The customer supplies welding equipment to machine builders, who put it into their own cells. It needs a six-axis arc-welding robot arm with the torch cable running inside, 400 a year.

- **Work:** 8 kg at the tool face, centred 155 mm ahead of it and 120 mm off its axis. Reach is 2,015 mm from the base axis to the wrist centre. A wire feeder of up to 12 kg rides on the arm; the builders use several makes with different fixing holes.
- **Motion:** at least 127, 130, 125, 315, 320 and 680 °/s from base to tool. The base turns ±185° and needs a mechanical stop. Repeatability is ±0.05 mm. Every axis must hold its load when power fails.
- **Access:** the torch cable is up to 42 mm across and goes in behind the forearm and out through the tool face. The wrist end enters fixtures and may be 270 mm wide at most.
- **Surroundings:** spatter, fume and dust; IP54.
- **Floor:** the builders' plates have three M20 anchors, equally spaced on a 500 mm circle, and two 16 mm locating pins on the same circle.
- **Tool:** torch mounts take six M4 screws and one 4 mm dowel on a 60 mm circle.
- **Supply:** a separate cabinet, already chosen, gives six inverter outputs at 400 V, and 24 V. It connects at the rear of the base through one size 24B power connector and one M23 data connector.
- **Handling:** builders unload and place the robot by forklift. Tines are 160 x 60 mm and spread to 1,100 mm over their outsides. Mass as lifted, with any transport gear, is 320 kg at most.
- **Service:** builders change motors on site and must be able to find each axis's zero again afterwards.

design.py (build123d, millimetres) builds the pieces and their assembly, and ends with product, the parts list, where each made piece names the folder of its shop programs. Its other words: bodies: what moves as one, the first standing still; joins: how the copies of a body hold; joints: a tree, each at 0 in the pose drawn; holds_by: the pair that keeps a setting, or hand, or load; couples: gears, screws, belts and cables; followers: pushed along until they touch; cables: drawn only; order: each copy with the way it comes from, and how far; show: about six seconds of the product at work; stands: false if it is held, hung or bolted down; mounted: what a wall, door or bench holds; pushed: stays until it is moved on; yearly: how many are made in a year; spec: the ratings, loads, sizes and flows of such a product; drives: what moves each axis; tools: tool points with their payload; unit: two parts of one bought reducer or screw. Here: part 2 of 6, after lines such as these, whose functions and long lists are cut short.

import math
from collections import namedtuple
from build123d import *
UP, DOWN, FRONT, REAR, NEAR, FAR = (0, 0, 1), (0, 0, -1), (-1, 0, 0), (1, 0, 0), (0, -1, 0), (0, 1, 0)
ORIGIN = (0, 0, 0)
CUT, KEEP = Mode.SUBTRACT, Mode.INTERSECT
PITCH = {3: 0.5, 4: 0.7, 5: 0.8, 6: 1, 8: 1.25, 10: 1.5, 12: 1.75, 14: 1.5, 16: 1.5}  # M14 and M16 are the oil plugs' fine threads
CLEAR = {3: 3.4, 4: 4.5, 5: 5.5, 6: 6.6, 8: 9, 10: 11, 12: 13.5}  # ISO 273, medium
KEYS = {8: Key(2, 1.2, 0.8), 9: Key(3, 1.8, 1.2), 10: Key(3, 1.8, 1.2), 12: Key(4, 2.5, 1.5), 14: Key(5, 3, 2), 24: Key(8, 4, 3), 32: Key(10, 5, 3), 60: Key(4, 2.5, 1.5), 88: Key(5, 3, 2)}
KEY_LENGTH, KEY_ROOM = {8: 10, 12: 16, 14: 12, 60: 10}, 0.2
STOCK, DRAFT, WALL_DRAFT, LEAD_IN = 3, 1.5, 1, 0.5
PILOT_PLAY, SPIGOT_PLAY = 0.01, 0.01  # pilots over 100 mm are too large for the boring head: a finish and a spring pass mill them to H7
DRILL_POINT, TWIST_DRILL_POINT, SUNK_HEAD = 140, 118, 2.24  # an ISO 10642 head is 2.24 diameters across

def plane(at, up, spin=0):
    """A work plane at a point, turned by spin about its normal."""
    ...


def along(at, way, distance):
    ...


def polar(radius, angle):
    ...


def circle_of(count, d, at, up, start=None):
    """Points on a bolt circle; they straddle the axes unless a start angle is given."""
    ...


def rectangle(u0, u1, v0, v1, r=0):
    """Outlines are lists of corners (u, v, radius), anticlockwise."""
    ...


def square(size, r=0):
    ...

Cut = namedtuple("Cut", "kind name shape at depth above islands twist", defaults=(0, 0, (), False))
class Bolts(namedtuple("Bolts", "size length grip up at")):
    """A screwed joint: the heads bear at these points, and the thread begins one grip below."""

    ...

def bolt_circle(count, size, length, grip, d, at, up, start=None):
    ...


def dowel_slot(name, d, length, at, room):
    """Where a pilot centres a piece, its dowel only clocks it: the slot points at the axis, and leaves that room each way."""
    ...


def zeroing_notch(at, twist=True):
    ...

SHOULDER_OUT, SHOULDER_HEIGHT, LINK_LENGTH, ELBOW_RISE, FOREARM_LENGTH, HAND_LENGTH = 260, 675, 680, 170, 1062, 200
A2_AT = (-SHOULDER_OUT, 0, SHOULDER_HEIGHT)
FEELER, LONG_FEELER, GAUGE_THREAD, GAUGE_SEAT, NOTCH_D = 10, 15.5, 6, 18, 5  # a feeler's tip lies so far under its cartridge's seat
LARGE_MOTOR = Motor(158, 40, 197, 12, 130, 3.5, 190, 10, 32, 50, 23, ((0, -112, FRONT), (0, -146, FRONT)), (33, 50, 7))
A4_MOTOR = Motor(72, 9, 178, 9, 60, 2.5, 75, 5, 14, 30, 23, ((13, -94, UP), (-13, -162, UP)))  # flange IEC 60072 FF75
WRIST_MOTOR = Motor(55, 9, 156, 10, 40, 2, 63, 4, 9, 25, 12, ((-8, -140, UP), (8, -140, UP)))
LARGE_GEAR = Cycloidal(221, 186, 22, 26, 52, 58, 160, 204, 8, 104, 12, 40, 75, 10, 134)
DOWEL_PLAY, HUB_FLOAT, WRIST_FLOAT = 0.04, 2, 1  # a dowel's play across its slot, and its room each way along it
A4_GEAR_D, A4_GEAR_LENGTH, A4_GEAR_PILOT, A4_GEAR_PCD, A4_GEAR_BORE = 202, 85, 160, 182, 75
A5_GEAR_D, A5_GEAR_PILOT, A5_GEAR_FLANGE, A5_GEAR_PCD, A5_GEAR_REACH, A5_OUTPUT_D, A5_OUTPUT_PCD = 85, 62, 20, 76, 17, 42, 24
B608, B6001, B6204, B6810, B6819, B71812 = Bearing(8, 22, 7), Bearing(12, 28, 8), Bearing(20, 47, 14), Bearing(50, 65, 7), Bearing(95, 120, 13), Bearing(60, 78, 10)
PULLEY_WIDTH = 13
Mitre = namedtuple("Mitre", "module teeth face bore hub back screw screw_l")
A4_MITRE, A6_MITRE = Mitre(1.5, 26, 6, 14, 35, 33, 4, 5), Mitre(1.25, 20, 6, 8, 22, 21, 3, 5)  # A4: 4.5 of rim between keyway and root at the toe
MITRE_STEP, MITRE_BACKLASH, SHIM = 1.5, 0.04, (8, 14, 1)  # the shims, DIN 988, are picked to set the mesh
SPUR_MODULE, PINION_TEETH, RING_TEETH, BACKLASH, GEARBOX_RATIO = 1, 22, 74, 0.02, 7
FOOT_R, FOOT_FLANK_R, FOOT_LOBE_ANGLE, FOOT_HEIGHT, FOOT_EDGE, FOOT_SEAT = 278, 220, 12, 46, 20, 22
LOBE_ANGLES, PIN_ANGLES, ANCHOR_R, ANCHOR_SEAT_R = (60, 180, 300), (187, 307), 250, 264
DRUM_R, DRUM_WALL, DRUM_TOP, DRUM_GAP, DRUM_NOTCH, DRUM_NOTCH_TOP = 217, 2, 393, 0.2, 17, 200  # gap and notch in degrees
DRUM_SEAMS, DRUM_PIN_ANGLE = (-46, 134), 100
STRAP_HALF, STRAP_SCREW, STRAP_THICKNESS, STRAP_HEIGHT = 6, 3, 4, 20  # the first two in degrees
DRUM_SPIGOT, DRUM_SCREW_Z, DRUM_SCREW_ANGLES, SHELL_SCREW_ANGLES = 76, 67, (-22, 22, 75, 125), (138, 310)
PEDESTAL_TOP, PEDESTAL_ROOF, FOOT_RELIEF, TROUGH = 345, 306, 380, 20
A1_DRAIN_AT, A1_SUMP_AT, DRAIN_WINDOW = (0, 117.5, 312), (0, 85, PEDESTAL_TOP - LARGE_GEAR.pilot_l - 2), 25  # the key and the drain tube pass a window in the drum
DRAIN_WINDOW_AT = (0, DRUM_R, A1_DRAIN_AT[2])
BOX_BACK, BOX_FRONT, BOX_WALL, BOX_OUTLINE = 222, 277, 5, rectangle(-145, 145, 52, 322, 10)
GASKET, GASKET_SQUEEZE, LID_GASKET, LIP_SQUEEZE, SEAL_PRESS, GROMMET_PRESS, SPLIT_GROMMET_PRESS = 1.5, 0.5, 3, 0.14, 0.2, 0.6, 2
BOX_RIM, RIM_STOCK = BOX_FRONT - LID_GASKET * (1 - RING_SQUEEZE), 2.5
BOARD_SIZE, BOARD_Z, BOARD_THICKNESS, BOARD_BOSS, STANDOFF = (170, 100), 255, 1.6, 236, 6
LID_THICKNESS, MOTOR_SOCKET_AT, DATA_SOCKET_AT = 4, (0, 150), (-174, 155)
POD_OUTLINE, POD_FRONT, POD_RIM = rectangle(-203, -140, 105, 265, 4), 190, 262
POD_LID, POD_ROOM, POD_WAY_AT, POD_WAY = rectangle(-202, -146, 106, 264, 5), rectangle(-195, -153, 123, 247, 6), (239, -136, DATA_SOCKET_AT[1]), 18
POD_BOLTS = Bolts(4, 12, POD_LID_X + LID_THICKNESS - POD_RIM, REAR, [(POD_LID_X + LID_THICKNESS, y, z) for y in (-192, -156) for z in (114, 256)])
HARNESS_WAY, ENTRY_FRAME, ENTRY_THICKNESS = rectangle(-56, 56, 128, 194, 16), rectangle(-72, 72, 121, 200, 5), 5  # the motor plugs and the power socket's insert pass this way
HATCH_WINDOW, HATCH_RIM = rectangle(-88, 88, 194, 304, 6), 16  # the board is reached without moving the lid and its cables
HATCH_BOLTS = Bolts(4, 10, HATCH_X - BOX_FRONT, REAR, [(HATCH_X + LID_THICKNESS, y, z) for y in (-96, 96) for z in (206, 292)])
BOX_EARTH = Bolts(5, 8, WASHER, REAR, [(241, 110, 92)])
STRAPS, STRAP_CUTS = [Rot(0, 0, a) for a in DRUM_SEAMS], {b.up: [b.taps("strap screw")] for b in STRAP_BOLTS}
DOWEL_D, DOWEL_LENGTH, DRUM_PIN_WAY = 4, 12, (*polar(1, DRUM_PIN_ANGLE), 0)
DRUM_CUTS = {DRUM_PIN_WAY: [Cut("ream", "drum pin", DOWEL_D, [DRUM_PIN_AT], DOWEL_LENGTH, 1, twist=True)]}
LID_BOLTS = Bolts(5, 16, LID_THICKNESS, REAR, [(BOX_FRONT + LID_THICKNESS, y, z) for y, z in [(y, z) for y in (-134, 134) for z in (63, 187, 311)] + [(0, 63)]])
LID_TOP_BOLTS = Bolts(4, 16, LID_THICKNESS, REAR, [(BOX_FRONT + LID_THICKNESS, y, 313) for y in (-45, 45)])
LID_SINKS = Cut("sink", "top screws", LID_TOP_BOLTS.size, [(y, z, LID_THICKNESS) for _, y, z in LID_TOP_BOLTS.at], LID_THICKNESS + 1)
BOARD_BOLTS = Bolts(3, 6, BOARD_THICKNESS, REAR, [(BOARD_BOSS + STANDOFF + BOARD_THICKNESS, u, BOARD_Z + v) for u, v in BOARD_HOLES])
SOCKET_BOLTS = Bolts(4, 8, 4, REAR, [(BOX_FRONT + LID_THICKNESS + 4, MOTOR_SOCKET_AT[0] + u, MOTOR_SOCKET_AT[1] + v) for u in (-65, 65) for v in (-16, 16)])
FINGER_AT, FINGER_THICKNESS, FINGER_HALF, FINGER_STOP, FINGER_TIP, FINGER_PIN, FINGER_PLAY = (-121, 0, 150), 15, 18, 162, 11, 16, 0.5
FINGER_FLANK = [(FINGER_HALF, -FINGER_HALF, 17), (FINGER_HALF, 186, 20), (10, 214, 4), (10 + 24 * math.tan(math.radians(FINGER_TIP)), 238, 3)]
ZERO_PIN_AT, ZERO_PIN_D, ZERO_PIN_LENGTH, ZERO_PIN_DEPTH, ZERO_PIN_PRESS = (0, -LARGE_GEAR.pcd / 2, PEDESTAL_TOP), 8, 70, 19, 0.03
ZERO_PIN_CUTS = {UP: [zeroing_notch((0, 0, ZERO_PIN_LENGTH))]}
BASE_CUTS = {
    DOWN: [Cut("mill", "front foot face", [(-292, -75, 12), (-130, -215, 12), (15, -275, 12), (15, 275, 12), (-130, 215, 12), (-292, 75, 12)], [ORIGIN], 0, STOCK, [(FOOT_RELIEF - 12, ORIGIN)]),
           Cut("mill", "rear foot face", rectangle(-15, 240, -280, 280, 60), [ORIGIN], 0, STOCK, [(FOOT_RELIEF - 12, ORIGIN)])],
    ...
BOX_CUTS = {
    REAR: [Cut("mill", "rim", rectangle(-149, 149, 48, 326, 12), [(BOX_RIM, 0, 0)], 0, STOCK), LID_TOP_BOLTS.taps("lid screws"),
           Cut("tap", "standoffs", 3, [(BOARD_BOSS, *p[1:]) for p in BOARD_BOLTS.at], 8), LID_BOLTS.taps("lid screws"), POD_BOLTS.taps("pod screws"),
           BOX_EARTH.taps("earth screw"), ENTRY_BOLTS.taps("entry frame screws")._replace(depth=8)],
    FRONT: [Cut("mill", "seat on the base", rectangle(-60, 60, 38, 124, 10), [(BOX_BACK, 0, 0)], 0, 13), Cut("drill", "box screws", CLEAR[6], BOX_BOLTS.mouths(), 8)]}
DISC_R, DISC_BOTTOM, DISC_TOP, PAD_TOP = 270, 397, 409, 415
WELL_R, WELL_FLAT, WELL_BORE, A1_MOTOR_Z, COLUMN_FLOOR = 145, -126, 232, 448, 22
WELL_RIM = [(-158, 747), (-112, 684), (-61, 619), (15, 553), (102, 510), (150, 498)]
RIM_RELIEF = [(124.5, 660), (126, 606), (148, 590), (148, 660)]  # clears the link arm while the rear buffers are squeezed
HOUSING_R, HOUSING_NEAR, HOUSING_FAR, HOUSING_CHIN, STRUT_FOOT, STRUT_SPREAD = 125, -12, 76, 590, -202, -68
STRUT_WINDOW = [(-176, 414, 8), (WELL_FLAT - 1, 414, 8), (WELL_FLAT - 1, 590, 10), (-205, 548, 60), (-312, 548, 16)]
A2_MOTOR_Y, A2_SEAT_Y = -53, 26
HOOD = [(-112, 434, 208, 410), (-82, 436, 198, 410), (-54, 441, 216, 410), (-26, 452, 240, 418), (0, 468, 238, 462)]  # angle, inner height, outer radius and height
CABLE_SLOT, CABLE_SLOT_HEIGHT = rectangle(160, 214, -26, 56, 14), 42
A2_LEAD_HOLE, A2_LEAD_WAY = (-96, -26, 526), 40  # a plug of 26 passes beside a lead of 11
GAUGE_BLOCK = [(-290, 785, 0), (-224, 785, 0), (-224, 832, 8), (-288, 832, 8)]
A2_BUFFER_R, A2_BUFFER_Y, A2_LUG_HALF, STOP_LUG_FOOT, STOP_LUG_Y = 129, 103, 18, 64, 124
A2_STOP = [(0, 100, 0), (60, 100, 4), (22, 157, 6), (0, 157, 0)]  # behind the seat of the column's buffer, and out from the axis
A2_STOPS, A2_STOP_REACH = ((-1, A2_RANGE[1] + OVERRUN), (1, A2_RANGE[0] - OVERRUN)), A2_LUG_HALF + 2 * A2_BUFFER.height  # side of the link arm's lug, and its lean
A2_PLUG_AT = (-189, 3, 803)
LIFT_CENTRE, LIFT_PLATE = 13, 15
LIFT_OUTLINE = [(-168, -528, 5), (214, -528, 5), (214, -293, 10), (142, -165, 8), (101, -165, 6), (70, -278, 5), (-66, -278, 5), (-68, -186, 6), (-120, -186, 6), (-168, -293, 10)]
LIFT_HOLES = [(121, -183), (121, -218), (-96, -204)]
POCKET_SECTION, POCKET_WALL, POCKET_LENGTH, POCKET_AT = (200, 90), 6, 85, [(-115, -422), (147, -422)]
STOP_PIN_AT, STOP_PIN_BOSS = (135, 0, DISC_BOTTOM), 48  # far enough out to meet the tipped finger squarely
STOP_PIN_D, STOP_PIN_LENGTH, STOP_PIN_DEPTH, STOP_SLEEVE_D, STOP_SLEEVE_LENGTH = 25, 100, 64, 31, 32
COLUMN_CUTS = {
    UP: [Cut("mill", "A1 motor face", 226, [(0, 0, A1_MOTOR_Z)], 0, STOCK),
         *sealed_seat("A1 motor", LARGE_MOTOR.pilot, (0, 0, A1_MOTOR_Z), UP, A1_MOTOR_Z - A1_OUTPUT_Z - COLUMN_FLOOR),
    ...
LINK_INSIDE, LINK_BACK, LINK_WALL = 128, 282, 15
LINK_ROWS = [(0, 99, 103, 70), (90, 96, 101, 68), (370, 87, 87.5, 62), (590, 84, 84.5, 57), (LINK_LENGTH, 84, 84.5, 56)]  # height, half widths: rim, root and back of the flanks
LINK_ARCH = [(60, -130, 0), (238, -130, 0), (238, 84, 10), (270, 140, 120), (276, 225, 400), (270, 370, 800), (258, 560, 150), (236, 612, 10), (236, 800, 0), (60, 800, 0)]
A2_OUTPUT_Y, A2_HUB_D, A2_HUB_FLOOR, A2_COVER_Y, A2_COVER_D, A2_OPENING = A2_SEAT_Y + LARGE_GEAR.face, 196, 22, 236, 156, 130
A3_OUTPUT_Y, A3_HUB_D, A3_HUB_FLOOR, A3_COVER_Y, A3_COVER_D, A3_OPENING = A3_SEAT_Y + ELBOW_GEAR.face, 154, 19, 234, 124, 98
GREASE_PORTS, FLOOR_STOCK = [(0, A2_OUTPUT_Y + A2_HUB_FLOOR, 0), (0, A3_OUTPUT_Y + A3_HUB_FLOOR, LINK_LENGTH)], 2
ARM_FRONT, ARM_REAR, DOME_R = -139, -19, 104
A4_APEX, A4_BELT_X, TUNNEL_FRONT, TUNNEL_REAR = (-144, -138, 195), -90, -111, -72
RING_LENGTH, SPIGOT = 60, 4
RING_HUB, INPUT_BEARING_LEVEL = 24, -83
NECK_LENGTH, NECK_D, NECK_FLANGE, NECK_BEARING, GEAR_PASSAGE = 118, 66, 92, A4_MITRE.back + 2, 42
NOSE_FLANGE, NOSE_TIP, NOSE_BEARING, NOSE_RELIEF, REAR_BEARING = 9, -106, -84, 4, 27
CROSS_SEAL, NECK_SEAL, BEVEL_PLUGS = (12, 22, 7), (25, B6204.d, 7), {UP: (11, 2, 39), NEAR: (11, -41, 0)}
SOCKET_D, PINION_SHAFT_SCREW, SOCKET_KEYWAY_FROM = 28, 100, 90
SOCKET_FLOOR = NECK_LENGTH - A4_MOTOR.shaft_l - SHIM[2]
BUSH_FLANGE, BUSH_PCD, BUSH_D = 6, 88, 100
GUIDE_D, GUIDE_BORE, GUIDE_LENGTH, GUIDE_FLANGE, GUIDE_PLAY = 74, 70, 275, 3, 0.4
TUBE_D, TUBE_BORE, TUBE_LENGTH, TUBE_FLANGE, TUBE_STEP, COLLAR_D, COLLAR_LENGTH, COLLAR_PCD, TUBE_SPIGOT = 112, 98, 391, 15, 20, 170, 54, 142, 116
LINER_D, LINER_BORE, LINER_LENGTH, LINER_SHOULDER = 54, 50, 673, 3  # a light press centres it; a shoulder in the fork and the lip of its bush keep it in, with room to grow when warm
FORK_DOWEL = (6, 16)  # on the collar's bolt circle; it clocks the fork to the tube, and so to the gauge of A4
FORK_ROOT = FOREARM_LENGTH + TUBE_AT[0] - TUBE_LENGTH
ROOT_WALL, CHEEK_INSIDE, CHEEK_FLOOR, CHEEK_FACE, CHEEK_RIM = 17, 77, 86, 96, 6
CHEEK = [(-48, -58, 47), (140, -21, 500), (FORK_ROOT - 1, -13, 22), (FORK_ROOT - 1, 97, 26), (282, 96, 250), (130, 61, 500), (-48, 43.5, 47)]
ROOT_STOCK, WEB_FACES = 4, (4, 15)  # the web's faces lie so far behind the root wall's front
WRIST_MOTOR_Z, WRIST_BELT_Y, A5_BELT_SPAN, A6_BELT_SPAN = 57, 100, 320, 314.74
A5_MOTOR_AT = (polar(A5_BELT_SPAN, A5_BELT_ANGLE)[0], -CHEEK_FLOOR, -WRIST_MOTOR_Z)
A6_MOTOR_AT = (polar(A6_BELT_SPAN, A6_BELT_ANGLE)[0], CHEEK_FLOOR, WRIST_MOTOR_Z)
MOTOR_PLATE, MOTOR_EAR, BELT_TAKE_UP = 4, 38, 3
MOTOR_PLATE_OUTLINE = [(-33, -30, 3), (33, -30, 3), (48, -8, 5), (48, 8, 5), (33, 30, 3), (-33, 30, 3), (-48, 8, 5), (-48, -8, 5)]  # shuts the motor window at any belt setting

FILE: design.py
SIDE_PLATE, SIDE_PIN = 3, (2.5, 12)
SIDE_PINS = [(CHEEK[0][0] + CHEEK_RIM / 2, 0), (CHEEK[2][0] - CHEEK_RIM / 2, 42)]  # they locate the side plate, which is bedded in sealing adhesive
SIDE_OUTLINE = [*CHEEK[:4], (282, 96, 250), (236, 86, 100), (-48, 86, 2)]
COVER_Y = CHEEK_FACE + GASKET - GASKET_SQUEEZE
COVER_CROWN = [(-0.3, -2), (1.2, 5), (4, 11), (10, 16.5), (20, 20.5), (30, 22.2)]  # inset from the cheek's outline, height
COVER_ROOM = [(4.4, -2), (5.2, 3), (7, 8), (12, 13), (21, 16.5), (30, 18.2)]
COVER_POSTS, COVER_SEAT = [(76, 14), (240, 44), (358, 12)], 15
A5_SEAT_Y, A5_BEARING_Y, A5_SEAL = -60, 79, (B6810.bore, 58, 4)  # the seal keeps fume and water from the bearing and the belt room
A5_CASE_BOLTS = bolt_circle(8, 4, 30, A5_GEAR_FLANGE, A5_GEAR_PCD, (0, A5_SEAT_Y - A5_GEAR_FLANGE, 0), NEAR)
PLATE_BOLTS = [Bolts(4, 12, MOTOR_PLATE, way, [along(along(at, way, MOTOR_PLATE), REAR, u) for u in (-MOTOR_EAR, MOTOR_EAR)]) for at, way in ((A5_MOTOR_AT, NEAR), (A6_MOTOR_AT, FAR))]
WRIST_MOTOR_BOLTS = [bolt_circle(4, 4, 12, MOTOR_PLATE, WRIST_MOTOR.pcd, along(at, way, MOTOR_PLATE), way) for at, way in ((A5_MOTOR_AT, NEAR), (A6_MOTOR_AT, FAR))]
COVER_BOLTS = [Bolts(5, 25, COVER_SEAT, way, [(x, way[1] * (COVER_Y + COVER_SEAT), way[1] * z) for x, z in COVER_POSTS]) for way in (NEAR, FAR)]
A5_GAUGE_AT, WALL_THREAD_AT = (-58, -61, -7), (190, 0, 69)
LEAD_HOLES, FORK_LEAD_HOLE, FORK_LEAD_STEP = [(FORK_ROOT, 41, 0), (FORK_ROOT, -41, 0)], 22, 3.2  # a plug of 15 passes beside a lead of 5.5
LINER_AT = (FORK_ROOT - ROOT_WALL + LINER_SHOULDER, 0, 0)


def cheek_cuts(k, way, motor, rim):
    side, plate = way[1], [(1.07 * u, 1.04 * v, 6) for u, v, _ in MOTOR_PLATE_OUTLINE]
    posts = COVER_BOLTS[k].mouths()
    return [*[Cut("mill", "cover post", 30, [p], 0, STOCK + 2) for p in posts],
            Cut("mill", "cover face", rectangle(-60, FORK_ROOT + 14, 24 * side - 86, 24 * side + 86, 12), [(0, side * rim, 0)], 0, 8, [(18, p) for p in posts]),
            Cut("mill", "motor plate seat", plate, [motor], 0, rim - CHEEK_FLOOR), Cut("mill", "motor window", rectangle(-29.5, 29.5, -28, 28, 5), [motor], CHEEK_FLOOR - CHEEK_INSIDE + 1),
            PLATE_BOLTS[k].taps("motor plate screws")._replace(depth=11), COVER_BOLTS[k].taps("cover screws")]


FORK_CUTS = {
    FAR: [*cheek_cuts(1, FAR, A6_MOTOR_AT, CHEEK_FACE - SIDE_PLATE), Cut("mill", "bearing face", 76, [(0, CHEEK_FLOOR, 0)], 0, 2),
          Cut("seat", "A5 bearing seat, N7", B6810.d - 0.03, [(0, CHEEK_FLOOR, 0)], B6810.width), Cut("seat", "seal seat", A5_SEAL[1], [(0, A5_BEARING_Y, 0)], 7),
          Cut("drill", "side plate pins", SIDE_PIN[0], [(x, CHEEK_FACE - SIDE_PLATE, z) for x, z in SIDE_PINS], SIDE_PIN[1] - SIDE_PLATE)],
    NEAR: [*cheek_cuts(0, NEAR, A5_MOTOR_AT, CHEEK_FACE), Cut("mill", "room for the reducer flange", A5_GEAR_D + 1, [(0, A5_SEAT_Y, 0)], 0, CHEEK_FACE + A5_SEAT_Y),
           Cut("seat", "A5 reducer pilot", A5_GEAR_PILOT, [(0, A5_SEAT_Y, 0)], 13), A5_CASE_BOLTS.taps("A5 reducer screws")._replace(depth=14),
           Cut("spot", "gauge seat", GAUGE_SEAT, [A5_GAUGE_AT], 0, 14), Cut("tap", "A5 gauge cartridge", 6, [A5_GAUGE_AT], 11)],
    REAR: [Cut("mill", "root face", COLLAR_D + 8, [(FORK_ROOT, 0, 0)], 0, ROOT_STOCK + 0.5), Cut("seat", "tube pilot", TUBE_SPIGOT + PILOT_PLAY, [(FORK_ROOT, 0, 0)], SPIGOT + 1),
           Cut("seat", "liner seat", LINER_D - 0.1, [(FORK_ROOT - SPIGOT - 1, 0, 0)], ROOT_WALL - SPIGOT - 1 - LINER_SHOULDER), Cut("mill", "way for the torch cable", LINER_BORE, [LINER_AT], LINER_SHOULDER + 1),
           Cut("drill", "ways for the motor leads", FORK_LEAD_HOLE, LEAD_HOLES, ROOT_WALL + 1),
           Cut("tap", "collar screws", 8, circle_of(8, COLLAR_PCD, (FORK_ROOT, 0, 0), REAR), ROOT_WALL + 3), dowel_slot("dowel slot", *FORK_DOWEL, (FORK_ROOT, COLLAR_PCD / 2, 0), WRIST_FLOAT)],
    UP: [Cut("spot", "screw seat", 16, [WALL_THREAD_AT], 0, 4), Cut("tap", "thread for a cable holder", 6, [WALL_THREAD_AT], 10)]}
COVER_CUTS = {
    DOWN: [Cut("mill", "joint face", rectangle(-60, FORK_ROOT + 14, -110, 62, 12), [ORIGIN], 0, STOCK + 1)],
    UP: [Cut("spot", "screw seats", 10, [(x, -z, COVER_SEAT) for x, z in COVER_POSTS], 0, 9), Cut("drill", "cover screws", CLEAR[5], [(x, -z, COVER_SEAT) for x, z in COVER_POSTS], COVER_SEAT + 1)]}

# ---------------------------------------------------------------- Wrist head, about the wrist centre
HEAD_FRONT, HEAD_REAR, HEAD_NEAR, HEAD_FAR, HEAD_D = -188, 26, -45, 72, 108
HEAD_ROWS = [(-170, -53, 53, 53, 50), (-132, -47, 56, 48, 24), (-96, -45, 56, 44, 18), (-50, -44, 54, 37, 12), (0, -44, 50, 39, 10)]  # x, near, far, half height, corner
HEAD_BOSS, HEAD_BOSS_Y = [(-176, -30, 3), (-122, 0, 4), (-176, 30, 3)], -53.5  # the nose runs out in a wedge on the near flank
HEAD_SLOT, BARREL_SECTION = [(-108, -29, 24), (80, -29, 0), (80, 44, 0), (-108, 44, 6)], (25, 43)
DRIVE_Y = SPUR_MODULE * (PINION_TEETH + RING_TEETH) / 2
A6_APEX, DRIVE_BORE, CROSS_BORE, CAP_BOSS_Y = (0, DRIVE_Y, 0), 40, 32, 22.5
GEARBOX_X, GEARBOX_LENGTH, GEARBOX_NOSE, GEARBOX_SHAFT, GEARBOX_SHAFT_D, GEARBOX_PCD = -117, 43, 12, 25.5, 10, 31.5  # its output bearing lies in the nose, right behind the pinion
SLEEVE_X, SLEEVE_LENGTH, PASSAGE = GEARBOX_X + GEARBOX_LENGTH, 54, 50
CARTRIDGE_D, CARTRIDGE_FLANGE, FLANGE_D, TOOL_PCD = 88, 8, 70, 60
# The angular contact bearings stand back to back. The spacer is ground shorter than the cartridge's land by PRELOAD, which gives about 400 N with the nut tight.
# The spur gears are never quenched: they are finish-hobbed in tempered steel on their ground bores, and sit without play, so together they run out by 0.045 at most. Their flanks bear 570 MPa at rated torque.
# The cartridge has MESH_PLAY in its seat: it is pushed toward the pinion until the teeth have 0.01 of play at the tightest spot, then screwed down. That leaves A6 2 to 5 arcmin round the turn.
PRELOAD, MESH_PLAY = 0.03, 0.15
SPINDLE_BEARINGS, RING_GEAR_AT, RING_NUT_AT, SPINDLE_LENGTH = (12, 46), 56, 70, 79  # behind the tool face
SPINDLE_THREAD = (60, 1.5)
# Eight M5 at 11 kN each press the head onto the reducer through a hard plate, at 93 MPa. Friction carries 158 N m, against 100 at peak and 110 from the brake; the dowel only clocks it.
A5_OUTPUT_SCREWS, A5_OUTPUT_THREAD, A5_HUB_FLOOR, CLAMP_PLATE_D, CLAMP_PLATE = 8, 14, 10, 38, 3
CLAMP_SEAT_Y = A5_SEAT_Y + A5_GEAR_REACH + A5_HUB_FLOOR
A5_OUTPUT_BOLTS = bolt_circle(A5_OUTPUT_SCREWS, 5, 25, A5_HUB_FLOOR + CLAMP_PLATE, A5_OUTPUT_PCD, (0, CLAMP_SEAT_Y + CLAMP_PLATE, 0), FAR)
DOWEL_PCD = 34
A5_DOWEL_AT = (-DOWEL_PCD / 2, A5_SEAT_Y + A5_GEAR_REACH, 0)
GEAR_ROOM_END, FELT, SPINDLE_CORE = -119, 2.5, 72
TRUNNION_LENGTH, TRUNNION_NOSE, A6_INPUT_SEAL = 16, 20.5, (B608.bore, B608.d, 6)
# The mitre gears and the spur pair run in lithium EP grease, NLGI 1. Each room has a nipple, and a screw that is taken out to let the old grease go.
GREASE_INLETS, GREASE_OUTLETS, NIPPLE_THREAD = [(-10, DRIVE_Y, -36), (-136, DRIVE_Y, -36)], [(12, DRIVE_Y, -36), (-136, -20, -45)], 6
TRUNNION_BOLTS = bolt_circle(4, 4, 22, TRUNNION_LENGTH, 41, (0, HEAD_FAR + TRUNNION_LENGTH, 0), FAR)
CARTRIDGE_BOLTS = bolt_circle(8, 3, 12, 4.5, 98, (HEAD_FRONT - 4.5, 0, 0), FRONT)
GEARBOX_BOLTS = bolt_circle(4, 4, 60, SLEEVE_LENGTH, GEARBOX_PCD, (0, 0, -SLEEVE_X - SLEEVE_LENGTH), DOWN)  # through the sleeve, into the gearbox's rear flange
LOCK_BOLTS = Bolts(6, 20, 12, DOWN, [(x, DRIVE_Y, -DRIVE_BORE / 2 - 12) for x in (-38, -55)])  # they draw the sleeve against its bore
A6_GAUGE_AT = (RING_NUT_AT + 4 - HAND_LENGTH, 0, -46)
HEAD_CUTS = {
    FRONT: [Cut("mill", "front face", HEAD_D + 20, [(HEAD_FRONT, 0, 0)], 0, 6), Cut("seat", "cartridge seat", CARTRIDGE_D, [(HEAD_FRONT, 0, 0)], 45),
            Cut("mill", "gear room", 80, [(HEAD_FRONT + 45, 0, 0)], GEAR_ROOM_END - HEAD_FRONT - 45), CARTRIDGE_BOLTS.taps("cartridge screws")],
    REAR: [Cut("mill", "barrel face", rectangle(14, 84, -52, 52, 10), [(HEAD_REAR, 0, 0)], 0, 6), Cut("seat", "drive bore", DRIVE_BORE, [(HEAD_REAR, DRIVE_Y, 0)], HEAD_REAR - GEARBOX_X),
           Cut("spot", "pinion room", 26, [(GEARBOX_X, DRIVE_Y, 0)], GEARBOX_SHAFT + 1.5),
           Cut("mill", "seat of the clamp plate", rectangle(0, 20, -28, 28, 8), [(-CLAMP_PLATE_D / 2 - 2, CLAMP_SEAT_Y, 0)], 0, 65)],
    FAR: [Cut("mill", "trunnion face", 76, [(0, HEAD_FAR, 0)], 0, 5), Cut("seat", "cross bore", CROSS_BORE, [(0, HEAD_FAR, 0)], 51), TRUNNION_BOLTS.taps("trunnion screws")],
    NEAR: [Cut("mill", "gate stub", 36, [(0, HEAD_NEAR - 5, 0)], 0, 10), Cut("mill", "hub face", 104, [(0, HEAD_NEAR, 0)], 0, 5), Cut("seat", "reducer pilot", A5_OUTPUT_D, [(0, HEAD_NEAR, 0)], A5_SEAT_Y + A5_GEAR_REACH - HEAD_NEAR),
           Cut("drill", "reducer screws", CLEAR[5], A5_OUTPUT_BOLTS.mouths(), 11), dowel_slot("dowel slot", DOWEL_D, DOWEL_LENGTH, A5_DOWEL_AT, WRIST_FLOAT), zeroing_notch((A5_GAUGE_AT[0], HEAD_ROWS[-1][1], A5_GAUGE_AT[2]), False)],
    DOWN: [Cut("spot", "screw seats", 11, LOCK_BOLTS.at, 0, 12), LOCK_BOLTS.holes("lock screws"), Cut("spot", "grease seats", 12, GREASE_INLETS + GREASE_OUTLETS, 0, 10),
           Cut("tap", "grease ports", NIPPLE_THREAD, GREASE_INLETS + GREASE_OUTLETS, 19), Cut("drill", "grease way", 4, GREASE_INLETS[1:], 25),
           Cut("spot", "gauge seat", GAUGE_SEAT, [A6_GAUGE_AT], 0, 4), Cut("tap", "A6 gauge cartridge", 6, [A6_GAUGE_AT], 10)]}

# ---------------------------------------------------------------- Turned pieces: from z = start, steps (diameter, up to z) outside and inside
Turned = namedtuple("Turned", "start outside inside", defaults=((),))
SLIP, TIGHT = 0.03, 0.009  # off the shaft for a pilot; on it for a bearing seat
ADAPTER_RING = Turned(-RING_HUB, [(B6819.d + 14, -SPIGOT), (A4_GEAR_PILOT - SLIP, 0), (2 * DOME_R, RING_LENGTH)], [(B6819.d, 6), (150, RING_LENGTH - 6), (A4_GEAR_PILOT, RING_LENGTH)])
LINER_BUSH = Turned(-10, [(GUIDE_BORE - GUIDE_PLAY, 0), (BUSH_D, BUSH_FLANGE)], [(LINER_D + 0.5, BUSH_FLANGE - LINER_SHOULDER), (LINER_BORE, BUSH_FLANGE)])
CROSS_SHAFT = Turned(NOSE_BEARING, [(B6001.bore + TIGHT, NOSE_BEARING + B6001.width), (16, -A4_MITRE.back), (A4_MITRE.bore - SLIP, REAR_BEARING - B6001.width), (B6001.bore + TIGHT, REAR_BEARING + 0.5), (B6001.bore - SLIP, 61)])
PINION_SHAFT = Turned(17, [(A4_MITRE.bore - SLIP, A4_MITRE.back), (B6204.bore + TIGHT, NECK_BEARING + B6204.width), (NECK_SEAL[0], 78), (SOCKET_D, 115)], [(0, SOCKET_FLOOR), (A4_MOTOR.shaft, 115)])
TRUNNION = Turned(-3.5, [(CROSS_BORE - SLIP, 0), (B6810.bore, A5_BEARING_Y + B6810.width - HEAD_FAR), (54, TRUNNION_LENGTH), (30, TRUNNION_NOSE)], [(19, -2), (B608.d, TRUNNION_NOSE)])
TRUNNION_BEARINGS, SLEEVE_BEARINGS = (22, 30), (22, 64)  # from the mitre gears' apex
A6_INPUT_SHAFT = Turned(9, [(8 - SLIP, 21), (8 + TIGHT, 29), (11, 30), (8 + TIGHT, 38), (8 - SLIP, 64)])
A6_DRIVE_SHAFT = Turned(9, [(8 - SLIP, 21), (8 + TIGHT, 29), (11, 64), (8 + TIGHT, 72), (8 - SLIP, 87)])
SLEEVE = Turned(-SLEEVE_X - SLEEVE_LENGTH, [(DRIVE_BORE - SLIP, -SLEEVE_X)], [(19, SLEEVE_BEARINGS[0]), (B608.d, -SLEEVE_X)])
CIRCLIP_GROOVE = (23, 1.1)  # DIN 472, 22 mm
TRUNNION_GROOVE, SLEEVE_GROOVE = DRIVE_Y + TRUNNION_BEARINGS[1] + B608.width - HEAD_FAR, SLEEVE_BEARINGS[1] + B608.width
CARTRIDGE = Turned(4, [(HEAD_D, 4 + CARTRIDGE_FLANGE), (CARTRIDGE_D - MESH_PLAY, RING_GEAR_AT)], [(B71812.d, SPINDLE_BEARINGS[0] + B71812.width), (73, SPINDLE_BEARINGS[1]), (B71812.d, RING_GEAR_AT)])
TOOL_FLANGE = Turned(0, [(FLANGE_D, 11), (65, SPINDLE_BEARINGS[0]), (B71812.bore, SPINDLE_LENGTH)], [(PASSAGE, SPINDLE_LENGTH)])
FLANGE_SPACER = Turned(SPINDLE_BEARINGS[0] + B71812.width, [(66, SPINDLE_BEARINGS[1] - PRELOAD)], [(B71812.bore + 0.1, SPINDLE_BEARINGS[1] - PRELOAD)])
RING_GEAR = Turned(RING_GEAR_AT, [(66, RING_GEAR_AT + 2), (SPUR_MODULE * (RING_TEETH + 2), RING_NUT_AT)], [(B71812.bore, RING_NUT_AT)])
RING_NUT = Turned(RING_NUT_AT, [(71, RING_NUT_AT + 8)], [(SPINDLE_THREAD[0], RING_NUT_AT + 8)])
PINION = Turned(GEARBOX_SHAFT - 13, [(SPUR_MODULE * (PINION_TEETH + 2), GEARBOX_SHAFT)], [(GEARBOX_SHAFT_D, GEARBOX_SHAFT)])  # goes on warm, over its key
A4_PULLEY_Z, A6_PULLEY_Z = A4_BELT_X - A4_APEX[0], WRIST_BELT_Y - DRIVE_Y


def hub_screw(hub):
    """Where along its axis a pulley or mitre gear has its set screw."""
    return hub.back - MITRE_STEP - hub.screw if isinstance(hub, Mitre) else -(PULLEY_WIDTH + hub.hub_l) / 2


def key_top(d):
    return d / 2 + KEYS[d].proud


def key_at(d, z):
    return d / 2 - KEYS[d].sunk, 0, z


def keyseats(spots):
    return [Cut("mill", "keyseat", rectangle(-KEYS[d].width / 2, KEYS[d].width / 2, -KEY_LENGTH[d] / 2, KEY_LENGTH[d] / 2, KEYS[d].width / 2 - 0.1), [key_at(d, z)], 0, KEYS[d].sunk) for d, z in spots]


# Every hub of the wrist drives sits on a tight key; its set screw bears on the key and only keeps it in place. Shaft diameter and the key's middle:
CROSS_SHAFT_KEYS, PINION_SHAFT_KEY, FLANGE_KEY = [(14, -26), (12, 48.5)], (14, 26), (60, RING_GEAR_AT + 6)
A6_INPUT_KEYS, A6_DRIVE_KEYS = [(8, 15), (8, 58)], [(8, 15), (8, 81)]
CROSS_SHAFT_CUTS = {REAR: keyseats(CROSS_SHAFT_KEYS)}
PINION_SHAFT_CUTS = {REAR: [*keyseats([PINION_SHAFT_KEY]), Cut("tap", "set screw", 4, [(SOCKET_D / 2, 0, PINION_SHAFT_SCREW)], 8)]}
A6_INPUT_SHAFT_CUTS, A6_DRIVE_SHAFT_CUTS = {REAR: keyseats(A6_INPUT_KEYS)}, {REAR: keyseats(A6_DRIVE_KEYS)}
SLEEVE_CUTS = {DOWN: [Cut("drill", "gearbox screws", CLEAR[4], GEARBOX_BOLTS.at, SLEEVE_LENGTH / 2 + 1)], UP: [Cut("drill", "gearbox screws", CLEAR[4], GEARBOX_BOLTS.mouths(), SLEEVE_LENGTH / 2 + 1)],
               FAR: [Cut("tap", "lock screws", LOCK_BOLTS.size, [(0, DRIVE_BORE / 2, -x) for x, _, _ in LOCK_BOLTS.at], 12)]}
ADAPTER_CUTS = {UP: [Cut("drill", "reducer screws", CLEAR[8], circle_of(8, A4_GEAR_PCD, (0, 0, RING_LENGTH), UP), RING_LENGTH + 1)]}
BUSH_CUTS = {UP: [Cut("drill", "screw holes", CLEAR[4], circle_of(4, BUSH_PCD, (0, 0, BUSH_FLANGE), UP), BUSH_FLANGE + 1)]}
TRUNNION_CUTS = {UP: [Cut("drill", "screw holes", CLEAR[4], circle_of(4, 41, (0, 0, TRUNNION_LENGTH), UP), TRUNNION_LENGTH + 1)]}
CARTRIDGE_CUTS = {DOWN: [Cut("spot", "screw seats", 6, circle_of(8, 98, (0, 0, 7.5), DOWN), 0, 3.5), Cut("drill", "screw holes", CLEAR[3], circle_of(8, 98, (0, 0, 7.5), DOWN), 5.5)]}
FLANGE_CUTS = {DOWN: [Cut("tap", "tool screws", 4, circle_of(6, TOOL_PCD, ORIGIN, DOWN), 7), Cut("ream", "tool dowel hole", 4, [(TOOL_PCD / 2, 0, 0)], 6)],
               REAR: keyseats([FLANGE_KEY])}
NUT_LOCK_AT = (SPINDLE_THREAD[0] / 2 + 5, 0, RING_NUT_AT + 4)
RING_NUT_CUTS = {UP: [Cut("drill", "spanner holes", 2.5, circle_of(4, 66, (0, 0, RING_NUT_AT + 8), UP), 4)], REAR: [Cut("tap", "lock screw", 3, [NUT_LOCK_AT], 7, 1)],
                 NEAR: [zeroing_notch((0, -RING_NUT.outside[0][0] / 2, NUT_LOCK_AT[2]))]}  # once the nut is locked, the notch's angle to the tool dowel is measured and stored


# ================================================================ Features
def sketch(shape, on=Plane.XY):
    """A circle of that diameter, or an outline with its corners rounded."""
    if not isinstance(shape, list):
        return Face(Wire.make_circle(shape / 2, on))
    points, corners = [on.from_local_coords(c[:2]) for c in shape], []
    for before, here, after, corner in zip(points[-1:] + points, points, points[1:] + points, shape):
        if len(corner) < 3 or not corner[2]:
            corners.append([here])
            continue
        a, b = (before - here).normalized(), (after - here).normalized()
        half = math.radians(a.get_angle(b)) / 2
        leg, bulge = corner[2] / math.tan(half), corner[2] / math.sin(half) - corner[2]
        corners.append([here + a * leg, here + (a + b).normalized() * bulge, here + b * leg])
    edges = []
    for corner, following in zip(corners, corners[1:] + corners):
        edges += [Edge.make_three_point_arc(*corner)] if len(corner) == 3 else []
        edges.append(Edge.make_line(corner[-1], following[0]))
    return Face(Wire(edges))


def inset(shape, by):
    """The same shape, smaller by so much all round."""
    if not isinstance(shape, list):
        return shape - 2 * by
    corners = []
    for before, (u, v, r), after in zip(shape[-1:] + shape, shape, shape[1:] + shape):
        a, b = Vector(before[1] - v, u - before[0]).normalized(), Vector(v - after[1], after[0] - u).normalized()
        step = (a + b) * (by / (1 + a.dot(b)))
        corners.append((u + step.X, v + step.Y, r and max(r - by * math.copysign(1, a.cross(b).Z), 0.3 * r)))
    return corners


def view(at, way):
    """The plane in which outlines square to that way are drawn: (x, y), (x, z) or (y, z)."""
    upright = [p for p in (Plane.XY, Plane.XZ, Plane.YZ) if abs(p.z_dir.dot(Vector(way))) > 0.999]
    return Plane(at, upright[0].x_dir, upright[0].z_dir) if upright else plane(at, way)


def pad(shape, at, way, length, mode=Mode.ADD):
    extrude(sketch(shape, view(at, way)), length, dir=way, mode=mode)


def layers(shape, at, way, levels, mode=Mode.ADD, ruled=True):
    """A loft through the shape at each (inset, height)."""
    loft([sketch(inset(shape, by), view(along(at, way, height), way)) for by, height in levels], ruled=ruled, mode=mode)


def drafted(shape, at, way, length, mode=Mode.ADD, angle=DRAFT):
    lean = length * math.tan(math.radians(angle))
    if isinstance(shape, list):
        layers(shape, at, way, [(0, 0), (lean, length)], mode)
    else:
        spun([(0, 0), (shape / 2, 0), (shape / 2 - lean, length), (0, length)], at, way, mode)


def spun(profile, at=ORIGIN, way=UP, mode=Mode.ADD):
    """A revolve of corners (radius, height) about an axis."""
    frame = plane(at, way)
    revolve(sketch(profile, Plane(at, frame.x_dir, -frame.y_dir)), Axis(at, way), mode=mode)


def ring(bore, d, z0, z1, mode=Mode.ADD):
    spun(rectangle(bore / 2, d / 2, z0, z1), mode=mode)


def key_strip(d, z0, z1, mode=Mode.ADD):
    """The key that a bought shaft comes with; as a cut, the keyway of a hub."""
    pad(rectangle(d / 2 - KEYS[d].sunk, key_top(d) + KEY_ROOM * (mode == CUT), -KEYS[d].width / 2, KEYS[d].width / 2), (0, 0, z0), UP, z1 - z0, mode)


def slab(shape, at, way, length, edge, ends=(0, -1)):
    """A plate with rounded edges at its first, its last or both faces."""
    with BuildPart() as plate:
        pad(shape, at, way, length)
        faces = plate.faces().filter_by(Axis(at, way)).sort_by(Axis(at, way))
        fillet([e for k in ends for e in faces[k].edges()], edge)
    return plate.part


def parted(part, *faces):
    """The part with draft on these upright faces (a point, the way out): they lean back from the parting at z = 0."""
    reach = part.bounding_box().diagonal
    lean = reach * math.tan(math.radians(WALL_DRAFT))
    with BuildPart() as leaning:
        add(part)
        for at, way in faces:
            extrude(sketch([(0, 0), (-lean, -reach), (1, -reach), (1, reach), (-lean, reach)], Plane(at, way, Vector(way).cross(Vector(UP)))), reach, both=True, mode=CUT)
    return leaning.part


def tap_drill(size):
    return round(size - PITCH[size] + 0.01, 1)


def hole_profile(cut):
    r, top, low = cut.shape / 2, cut.above, -cut.depth
    point = 1 / math.tan(math.radians((TWIST_DRILL_POINT if cut.twist else DRILL_POINT) / 2))
    if cut.kind == "seat":
        return [(0, 0), (0, low), (r, low), (r, -LEAD_IN), (r + LEAD_IN, 0)]
    if cut.kind == "sink":
        clear = CLEAR[cut.shape] / 2
        return [(0, 0), (0, low), (clear, low), (clear, clear - SUNK_HEAD * r), (SUNK_HEAD * r, 0)]
    if cut.kind in ("tap", "ream"):
        core, end = (tap_drill(cut.shape) / 2, low - 3 * PITCH[cut.shape]) if cut.kind == "tap" else (r - 0.1, low if cut.twist else low - 1)
        return list(dict.fromkeys([(0, top), (0, end - core * point), (core, end), (core, low), (r, low), (r, top)]))
    return [(0, top), (0, low - r * point * (cut.kind == "drill")), (r, low), (r, top)]


def removed(cut, up):
    """What one machined feature takes away."""
    first = cut.at[0]
    with BuildPart() as chips:
        if cut.kind in ("mill", "slot"):
            floor = along(first, up, -cut.depth)
            pad(cut.shape, floor, up, cut.depth + cut.above + 0.1)
            for d, centre in cut.islands:
                pad(d, along(centre, up, (Vector(floor) - Vector(centre)).dot(Vector(up))), up, cut.depth + cut.above + 1, CUT)
        else:
            spun(hole_profile(cut), first, up)
    return [Pos(Vector(at) - Vector(first)) * chips.part for at in cut.at]


def machined(cuts):
    for up, features in cuts.items():
        add([chips for cut in features for chips in removed(cut, up)], mode=CUT)


def contour(start, steps, outside, edge=LEAD_IN):
    """The corners (radius, z) of a stepped shaft or bore, with a chamfer on each outer corner."""
    points, sign = [], 1 if outside else -1
    for k, (d, end) in enumerate(steps):
        begin = steps[k - 1][1] if k else start
        first, last = (min(edge, max(sign * (d - steps[j][0]) / 4, 0)) if 0 <= j < len(steps) else edge for j in (k - 1, k + 1))
        first, last = (c if c > 0.2 and d else 0 for c in (first, last))
        first, last = (min(c, (end - begin) / 4) for c in (first, last))
        begin += LEAD_IN * (k and abs(d - steps[k - 1][0]) < 0.1)  # one fit runs into the next on a short cone
        points += [(d / 2 - sign * first, begin), (d / 2, begin + first)] if first else [(d / 2, begin)]
        points += [(d / 2, end - last), (d / 2 - sign * last, end)] if last else [(d / 2, end)]
    return points


def turned(piece):
    end = piece.outside[-1][1]
    spun(contour(piece.start, piece.outside, True) + contour(piece.start, piece.inside or [(0, end)], False)[::-1])


def flank(module, teeth, backlash):
    """Points (radius, half angle of the tooth) up a 20 degree involute flank."""
    pitch_r = module * teeth / 2
    base = pitch_r * math.cos(math.radians(20))
    unwound = lambda r: math.tan(math.acos(min(base / r, 1))) - math.acos(min(base / r, 1))
    low, top = max(base, pitch_r - 1.25 * module), pitch_r + module
    radii = [low + (top - low) * k / 4 for k in range(5)]
    return [(r, math.degrees((math.pi * module / 2 - backlash) / (2 * pitch_r) + unwound(pitch_r) - unwound(r))) for r in radii]

def spur_outline(teeth, z):
    side, root = flank(SPUR_MODULE, teeth, BACKLASH)[::2], SPUR_MODULE * (teeth / 2 - 1.25)
    (foot, wide), (tip, narrow) = side[0], side[-1]
    with BuildLine(Plane.XY.offset(z)) as tooth:
        for sign in (-1, 1):
            ThreePointArc([polar(r, sign * a) for r, a in side])
            if foot > root:
                Line(polar(root, sign * wide), polar(foot, sign * wide))
        Line(polar(tip, -narrow), polar(tip, narrow))
        Line(polar(root, wide), polar(root, 360 / teeth - wide))
    return Face(Wire([edge.rotate(Axis.Z, 360 * k / teeth) for k in range(teeth) for edge in tooth.edges()]))


def tilted(outline, angle, at=ORIGIN):
    """An (x, z) outline of the link arm as it lies after leaning forward by that angle."""
    c, s = polar(1, angle)
    return [(at[0] + u * c - v * s, at[2] + u * s + v * c, r) for u, v, r in outline]


# ================================================================ Base
def pedestal_room():
    with BuildPart() as room:
        spun([(0, -STOCK), (FOOT_RELIEF / 2, -STOCK), (FOOT_RELIEF / 2 - 4, STOCK), (119, STOCK, 8), (101, 280, 30), (78, PEDESTAL_ROOF, 20), (0, PEDESTAL_ROOF)])  # the wall thickens toward the risers, from 14 to 18
        drafted(rectangle(-107, -40, -73, 73, 12), ORIGIN, UP, PEDESTAL_ROOF - 20, angle=WALL_DRAFT)  # keeps the wall even behind the finger's seat
        drafted(rectangle(-130, -73, -21, 21, 8), (0, 0, PEDESTAL_ROOF), DOWN, PEDESTAL_ROOF - FINGER_AT[2] + 20, CUT)  # rib behind the finger's pivot
        drafted(rectangle(-130, -56, -100, 100, 8), (0, 0, PEDESTAL_ROOF), DOWN, 20, CUT)  # pad behind its stop pins
    return room.part


def base_casting():
    with BuildPart() as base:
        with BuildSketch(Plane.XY.offset(-STOCK)):  # three lobes, joined by flat arcs
            with BuildLine():
                for a in LOBE_ANGLES:
                    ThreePointArc(polar(FOOT_R, a - FOOT_LOBE_ANGLE), polar(FOOT_R, a), polar(FOOT_R, a + FOOT_LOBE_ANGLE))
                    ThreePointArc(polar(FOOT_R, a + FOOT_LOBE_ANGLE), polar(FOOT_FLANK_R, a + 60), polar(FOOT_R, a + 120 - FOOT_LOBE_ANGLE))
            make_face()
            fillet(vertices(), 30)
        extrude(amount=FOOT_HEIGHT + STOCK, taper=DRAFT)
        spun([(DRUM_R, FOOT_HEIGHT), (FOOT_R + 2, FOOT_EDGE), (FOOT_R + 2, FOOT_HEIGHT)], mode=CUT)
        inner = DRUM_R - DRUM_WALL - 0.2
        spun([(200, FOOT_HEIGHT), (inner, FOOT_HEIGHT), (inner - 0.8, DRUM_SPIGOT, 2), (200, DRUM_SPIGOT, 2)])  # spigot for the drum
        spun([(0, TROUGH), (199, TROUGH, 12), (203, DRUM_SPIGOT + 4), (0, DRUM_SPIGOT + 4)], mode=CUT)  # trough for the cable loop
        spun([(0, TROUGH), (142, TROUGH), (131, TROUGH + 12, 20), (116, PEDESTAL_TOP + STOCK), (0, PEDESTAL_TOP + STOCK)])  # pedestal
        drafted(rectangle(FINGER_AT[0] - 8.5, -70, -86, 86, 8), (0, 0, TROUGH), UP, PEDESTAL_TOP + 2 - TROUGH, angle=1)  # rib for the stop finger
        add(pedestal_room(), mode=CUT)
        drafted(LARGE_GEAR.pilot - 2 * STOCK, (0, 0, PEDESTAL_TOP + STOCK), DOWN, LARGE_GEAR.pilot_l + 2, CUT)
        drafted(rectangle(194, BOX_BACK + 5, -56, 56, 5), (0, 0, -STOCK), UP, 121)  # post for the connection box
    return base.part


def make_base_frame():
    with BuildPart() as base:
        add(base_casting())
        machined(BASE_CUTS)
    return base.part


def make_stop_finger():
    with BuildPart() as finger:
        with BuildSketch():
            add(sketch(FINGER_FLANK + [(-u, v, r) for u, v, r in FINGER_FLANK[::-1]]))
            Circle((FINGER_PIN + FINGER_PLAY) / 2, mode=CUT)
        extrude(amount=FINGER_THICKNESS)
    return finger.part


def make_zeroing_pin():
    return turned_piece(Turned(0, [(ZERO_PIN_D, ZERO_PIN_LENGTH)]), ZERO_PIN_CUTS)


def rolled(r, wall, z0, z1, first, last):
    """Sheet of that outer radius, from one angle to another."""
    revolve(sketch(rectangle(r - wall, r, z0, z1), Plane.XZ.rotated((0, 0, first))), Axis.Z, last - first)


def drum_holes(seam, angles):
    """Angle and height of the screw holes in the half of the drum that begins at a seam."""
    return [(a, DRUM_SCREW_Z) for a in angles] + [(a, DRUM_TOP - STRAP_HEIGHT / 2) for a in (seam + STRAP_SCREW, seam + 180 - STRAP_SCREW)]


def drum_half(seam, angles):
    rolled(DRUM_R, DRUM_WALL, FOOT_HEIGHT, DRUM_TOP, seam + DRUM_GAP / 2, seam + 180 - DRUM_GAP / 2)
    for a, z in drum_holes(seam, angles):
        pad(CLEAR[5], (*polar(DRUM_R + 1, a), z), (*polar(-1, a), 0), 2 * DRUM_WALL, CUT)


def make_drum():
    with BuildPart() as drum:
        drum_half(DRUM_SEAMS[0], DRUM_SCREW_ANGLES)
        pad([(0, 0), polar(2 * DRUM_R, -DRUM_NOTCH), polar(2 * DRUM_R, DRUM_NOTCH)], ORIGIN, UP, DRUM_NOTCH_TOP, CUT)  # cable notch behind the box
        pad(DRAIN_WINDOW, along(DRAIN_WINDOW_AT, FAR, DRUM_WALL), NEAR, 3 * DRUM_WALL, CUT)
        machined(DRUM_CUTS)
    return drum.part


def make_drum_shell():
    with BuildPart() as shell:
        drum_half(DRUM_SEAMS[1], SHELL_SCREW_ANGLES)
    return shell.part


def make_drum_strap():
    with BuildPart() as strap:  # joins the halves at the top of a seam
        rolled(DRUM_R - DRUM_WALL, STRAP_THICKNESS, DRUM_TOP - STRAP_HEIGHT, DRUM_TOP, -STRAP_HALF, STRAP_HALF)
        machined(STRAP_CUTS)
    return strap.part


def box_casting():
    back, rim = (BOX_BACK + 1, 0, 0), BOX_RIM + RIM_STOCK
    with BuildPart() as box:
        drafted(BOX_OUTLINE, back, REAR, rim - back[0])
        drafted(BOX_OUTLINE, back, FRONT, 56)  # skirt that closes on the drum
        drafted(POD_OUTLINE, back, REAR, POD_RIM - back[0])
        drafted(POD_OUTLINE, back, FRONT, back[0] - POD_FRONT)
        drafted(inset(BOX_OUTLINE, BOX_WALL + 1.5), (rim, 0, 0), FRONT, rim - back[0] - 6, CUT)
        drafted(inset(BOX_OUTLINE, BOX_WALL + 1.5), along(back, FRONT, 56), REAR, 56, CUT)
        pad(2 * DRUM_R + 3, ORIGIN, UP, DRUM_TOP, CUT)
        drafted(rectangle(-56, 56, 64, 116, 6), back, FRONT, STOCK)
        for _, y, z in LID_BOLTS.at:
            drafted(19, (back[0] + 2, y, z), REAR, rim - back[0] - 2)
        for _, y, z in LID_TOP_BOLTS.at:
            drafted(rectangle(-7, 7, -6.5, 7, 5), (back[0] + 2, y, z), REAR, rim - back[0] - 2)
        for _, y, z in BOARD_BOLTS.at:
            drafted(11, (back[0] + 2, y, z), REAR, BOARD_BOSS - back[0] - 2)
        for x, y, z in BOX_EARTH.mouths():
            drafted(13, (back[0] + 2, y, z), REAR, x - back[0] - 2)
        drafted(HARNESS_WAY, along(back, REAR, 7), FRONT, 8, CUT, 5)
    return box.part


def pod_room():
    with BuildPart() as room:
        drafted(POD_ROOM, (POD_RIM, 0, 0), FRONT, POD_RIM - POD_FRONT - BOX_WALL - 1, angle=1)
        pad(POD_WAY, POD_WAY_AT, NEAR, 25)
    return room.part


def pod_sheet(thickness, opening, at=(0, 0)):
    with BuildPart() as sheet:
        with BuildSketch():
            add(sketch(POD_LID))
            with Locations(at):
                add(sketch(opening), mode=CUT)
            with Locations([p[1:] for p in POD_BOLTS.at]):
                Circle(CLEAR[POD_BOLTS.size] / 2, mode=CUT)
        extrude(amount=thickness)
    return sheet.part


def make_pod_lid():
    return pod_sheet(LID_THICKNESS, 20.3, DATA_SOCKET_AT)  # for the socket's M20 thread


def make_pod_gasket():
    return pod_sheet(GASKET, POD_ROOM)


def make_connection_box():
    with BuildPart() as box:
        add(box_casting())
        add(pod_room(), mode=CUT)
        machined(BOX_CUTS)
    return box.part


def make_lid_gasket():
    with BuildPart() as gasket:
        with BuildSketch():
            add(sketch(inset(BOX_OUTLINE, 1.5)))
            add(sketch(inset(BOX_OUTLINE, 17)), mode=CUT)
            with Locations([p[1:] for p in LID_BOLTS.at]):
                Circle(CLEAR[5] / 2, mode=CUT)
            with Locations([p[1:] for p in LID_TOP_BOLTS.at]):
                Circle(CLEAR[LID_TOP_BOLTS.size] / 2, mode=CUT)
        extrude(amount=LID_GASKET)
    return gasket.part


def hatch_sheet(thickness, window=None):
    with BuildPart() as sheet:
        with BuildSketch():
            add(sketch(inset(HATCH_WINDOW, -HATCH_RIM)))
            if window:
                add(sketch(window), mode=CUT)
            with Locations([p[1:] for p in HATCH_BOLTS.at]):
                Circle(CLEAR[HATCH_BOLTS.size] / 2, mode=CUT)
        extrude(amount=thickness)
    return sheet.part


def make_board_hatch():
    return hatch_sheet(LID_THICKNESS)


def make_hatch_gasket():
    return hatch_sheet(GASKET, HATCH_WINDOW)


def make_box_lid():
    with BuildPart() as lid:
        with BuildSketch():
            add(sketch(inset(BOX_OUTLINE, 1.5)))
            with Locations(MOTOR_SOCKET_AT):
                RectangleRounded(112, 35, 2, mode=CUT)
            with Locations([p[1:] for p in LID_BOLTS.at]):
                Circle(CLEAR[5] / 2, mode=CUT)
            add(sketch(HATCH_WINDOW), mode=CUT)
            with Locations([p[1:] for p in SOCKET_BOLTS.at + HATCH_BOLTS.at]):
                Circle(SOCKET_BOLTS.size / 2, mode=CUT)
        extrude(amount=LID_THICKNESS)
        machined({UP: [LID_SINKS]})
    return lid.part


# ================================================================ Rotating column
def motor_well():
    with BuildPart() as well:
        drafted(2 * WELL_R + 4, (0, 0, DISC_TOP - 2), UP, 320, angle=1)
        pad([(-200, 400), (WELL_FLAT - 3, 400), (WELL_FLAT + 3, 740), (-200, 740)], (0, -200, 0), FAR, 400, CUT)
        with BuildSketch(Plane.XZ):  # the rim sweeps down from the shoulder
            with BuildLine():
                Spline(WELL_RIM)
                Polyline(WELL_RIM[-1], (WELL_RIM[-1][0], WELL_RIM[0][1]), WELL_RIM[0])
            make_face()
        extrude(amount=200, both=True, mode=CUT)
    return well.part


def well_room():
    with BuildPart() as room:
        spun([(0, 0), (WELL_BORE / 2 - 1, 0), (WELL_BORE / 2 + 6.5, 420), (0, 420)], (0, 0, A1_MOTOR_Z + STOCK))
    return room.part


def shoulder_housing():
    x, _, z = A2_AT
    nape = (x + polar(HOUSING_R, 35)[0], z + polar(HOUSING_R, 35)[1])
    with BuildPart() as housing:
        with BuildSketch(Plane.XZ.offset(-HOUSING_FAR)):
            with BuildLine():
                ThreePointArc(nape, (x, z + HOUSING_R), (x - HOUSING_R, z))
                Polyline((x - HOUSING_R, z), (x - HOUSING_R, HOUSING_CHIN), (STRUT_FOOT, DISC_TOP - 1), (-100, DISC_TOP - 1), (-100, 664), nape)
            make_face()
        extrude(amount=HOUSING_FAR - STRUT_SPREAD)
        pad([(HOUSING_NEAR, 820), (-100, 820), (-100, 400), (STRUT_SPREAD, 400), (HOUSING_NEAR, HOUSING_CHIN - 10)], ORIGIN, FRONT, 400, CUT)  # the strut spreads toward its foot
        pad(STRUT_WINDOW, (0, HOUSING_FAR - 14, 0), NEAR, 150, CUT)
        spun([(0, -9), (114, -9), (104, 6), (0, 6)], along(A2_AT, FAR, HOUSING_NEAR), FAR, CUT)
        pad(square(LARGE_MOTOR.size + 2, 4), A2_AT, NEAR, STOCK - A2_MOTOR_Y)
        add(slab(GAUGE_BLOCK, (0, 54, 0), FAR, 21, 3))
        pad(26, along(A2_PLUG_AT, UP, STOCK), DOWN, 45)
        for side, angle in A2_STOPS:
            pad(tilted([(side * (A2_STOP_REACH + u), v, r) for u, v, r in A2_STOP], angle, A2_AT), (0, STOP_LUG_FOOT, 0), FAR, STOP_LUG_Y - STOP_LUG_FOOT)  # end stops of A2
        for d, y in ((LARGE_GEAR.d - 2, A2_SEAT_Y + STOCK), (LARGE_GEAR.pilot - 2 * STOCK, A2_SEAT_Y - LARGE_GEAR.pilot_l + 1), (110, A2_MOTOR_Y - STOCK)):
            pad(d, along(A2_AT, FAR, y), FAR, HOUSING_FAR - y, CUT)
    return housing.part


def forklift_pads():
    with BuildPart() as pads:
        for outline in (rectangle(-129, -55, -280, -60, 4), rectangle(95, 165, -280, -160, 4), rectangle(-129, -55, 60, 280, 4), rectangle(95, 165, 160, 280, 4)):
            drafted(outline, (0, 0, DISC_TOP - 1), UP, PAD_TOP - DISC_TOP + 3, angle=3)
        drafted(2 * DISC_R - 10, (0, 0, DISC_TOP - 1), UP, 30, KEEP, 3)
    return pads.part


def column_casting():
    with BuildPart() as column:
        spun([(0, DISC_BOTTOM), (DISC_R, DISC_BOTTOM), (DISC_R - 0.4, DISC_TOP), (0, DISC_TOP)])
        add(motor_well())
        add(shoulder_housing())
        loft([sketch([(130, DISC_TOP - 3), (r + 2, DISC_TOP - 3), (r, low), (130, high + 4)], Plane.XZ.rotated((0, 0, a))) for a, high, r, low in HOOD])  # hood over the harness
        add(forklift_pads())
        drafted(STOP_PIN_BOSS, STOP_PIN_AT, UP, STOP_PIN_DEPTH + 8)
        add(well_room(), mode=CUT)
        drafted(LARGE_MOTOR.pilot - 2 * STOCK, (0, 0, A1_MOTOR_Z + STOCK), DOWN, 23, CUT)
        pad(CABLE_SLOT, (0, 0, DISC_BOTTOM), UP, CABLE_SLOT_HEIGHT, CUT)
        pad(A2_LEAD_WAY, A2_LEAD_HOLE, NEAR, 110, CUT)
        pad(tilted(rectangle(0, A2_STOP_REACH, A2_STOP[0][1], 180), A2_STOPS[1][1], A2_AT), (0, HOUSING_FAR, 0), FAR, 60, CUT)  # room for the rear buffers in the well's rim
        pad(RIM_RELIEF, ORIGIN, FRONT, WELL_R, CUT)
    return column.part


def make_column():
    with BuildPart() as column:
        add(column_casting())
        machined(COLUMN_CUTS)
    return column.part


def make_forklift_plate():
    with BuildPart() as plate:
        with BuildSketch():
            add(sketch(LIFT_OUTLINE))
            with Locations(LIFT_HOLES):
                Circle(CLEAR[10] / 2, mode=CUT)
        extrude(amount=LIFT_PLATE)
    return plate.part


def make_fork_pocket():
    with BuildPart() as pocket:
        with BuildSketch(Plane.YZ):
            RectangleRounded(*POCKET_SECTION, POCKET_WALL + 2)
            offset(amount=-POCKET_WALL, mode=CUT)
        extrude(amount=POCKET_LENGTH / 2, both=True)
    return pocket.part


# ================================================================ Link arm
def link_outline(column, y, less=0):
    edge = [(row[column] - less, row[0]) for row in LINK_ROWS]
    with BuildSketch(Plane.XZ.offset(-y)) as outline:
        with BuildLine():
            for side in (-1, 1):
                Polyline([(side * u, v) for u, v in edge])
            for (u, v), way in ((edge[0], -1), (edge[-1], 1)):
                ThreePointArc((u, v), (0, v + way * u), (-u, v))
        make_face()
    return outline.sketch


def link_beam(wall=0):
    """Flanks that lean in toward an arched back; with a wall, the room inside."""
    with BuildPart() as beam:
        loft([link_outline(2, LINK_INSIDE + wall, wall * 1.15), link_outline(3, LINK_BACK, wall)], ruled=True)
        pad(inset(LINK_ARCH, wall) if wall else LINK_ARCH, (-150, 0, 0), REAR, 300, KEEP)
        if not wall:
            loft([link_outline(1, LINK_INSIDE - 1), link_outline(1, LINK_BACK + 1, 4)], ruled=True, mode=KEEP)
    return beam.part


def link_room():
    with BuildPart() as room:
        add(link_beam(LINK_WALL))
        pad(A2_OPENING, along(GREASE_PORTS[0], FAR, FLOOR_STOCK), FAR, 140)
        pad(A3_OPENING, along(GREASE_PORTS[1], FAR, FLOOR_STOCK), FAR, 120)
    return room.part
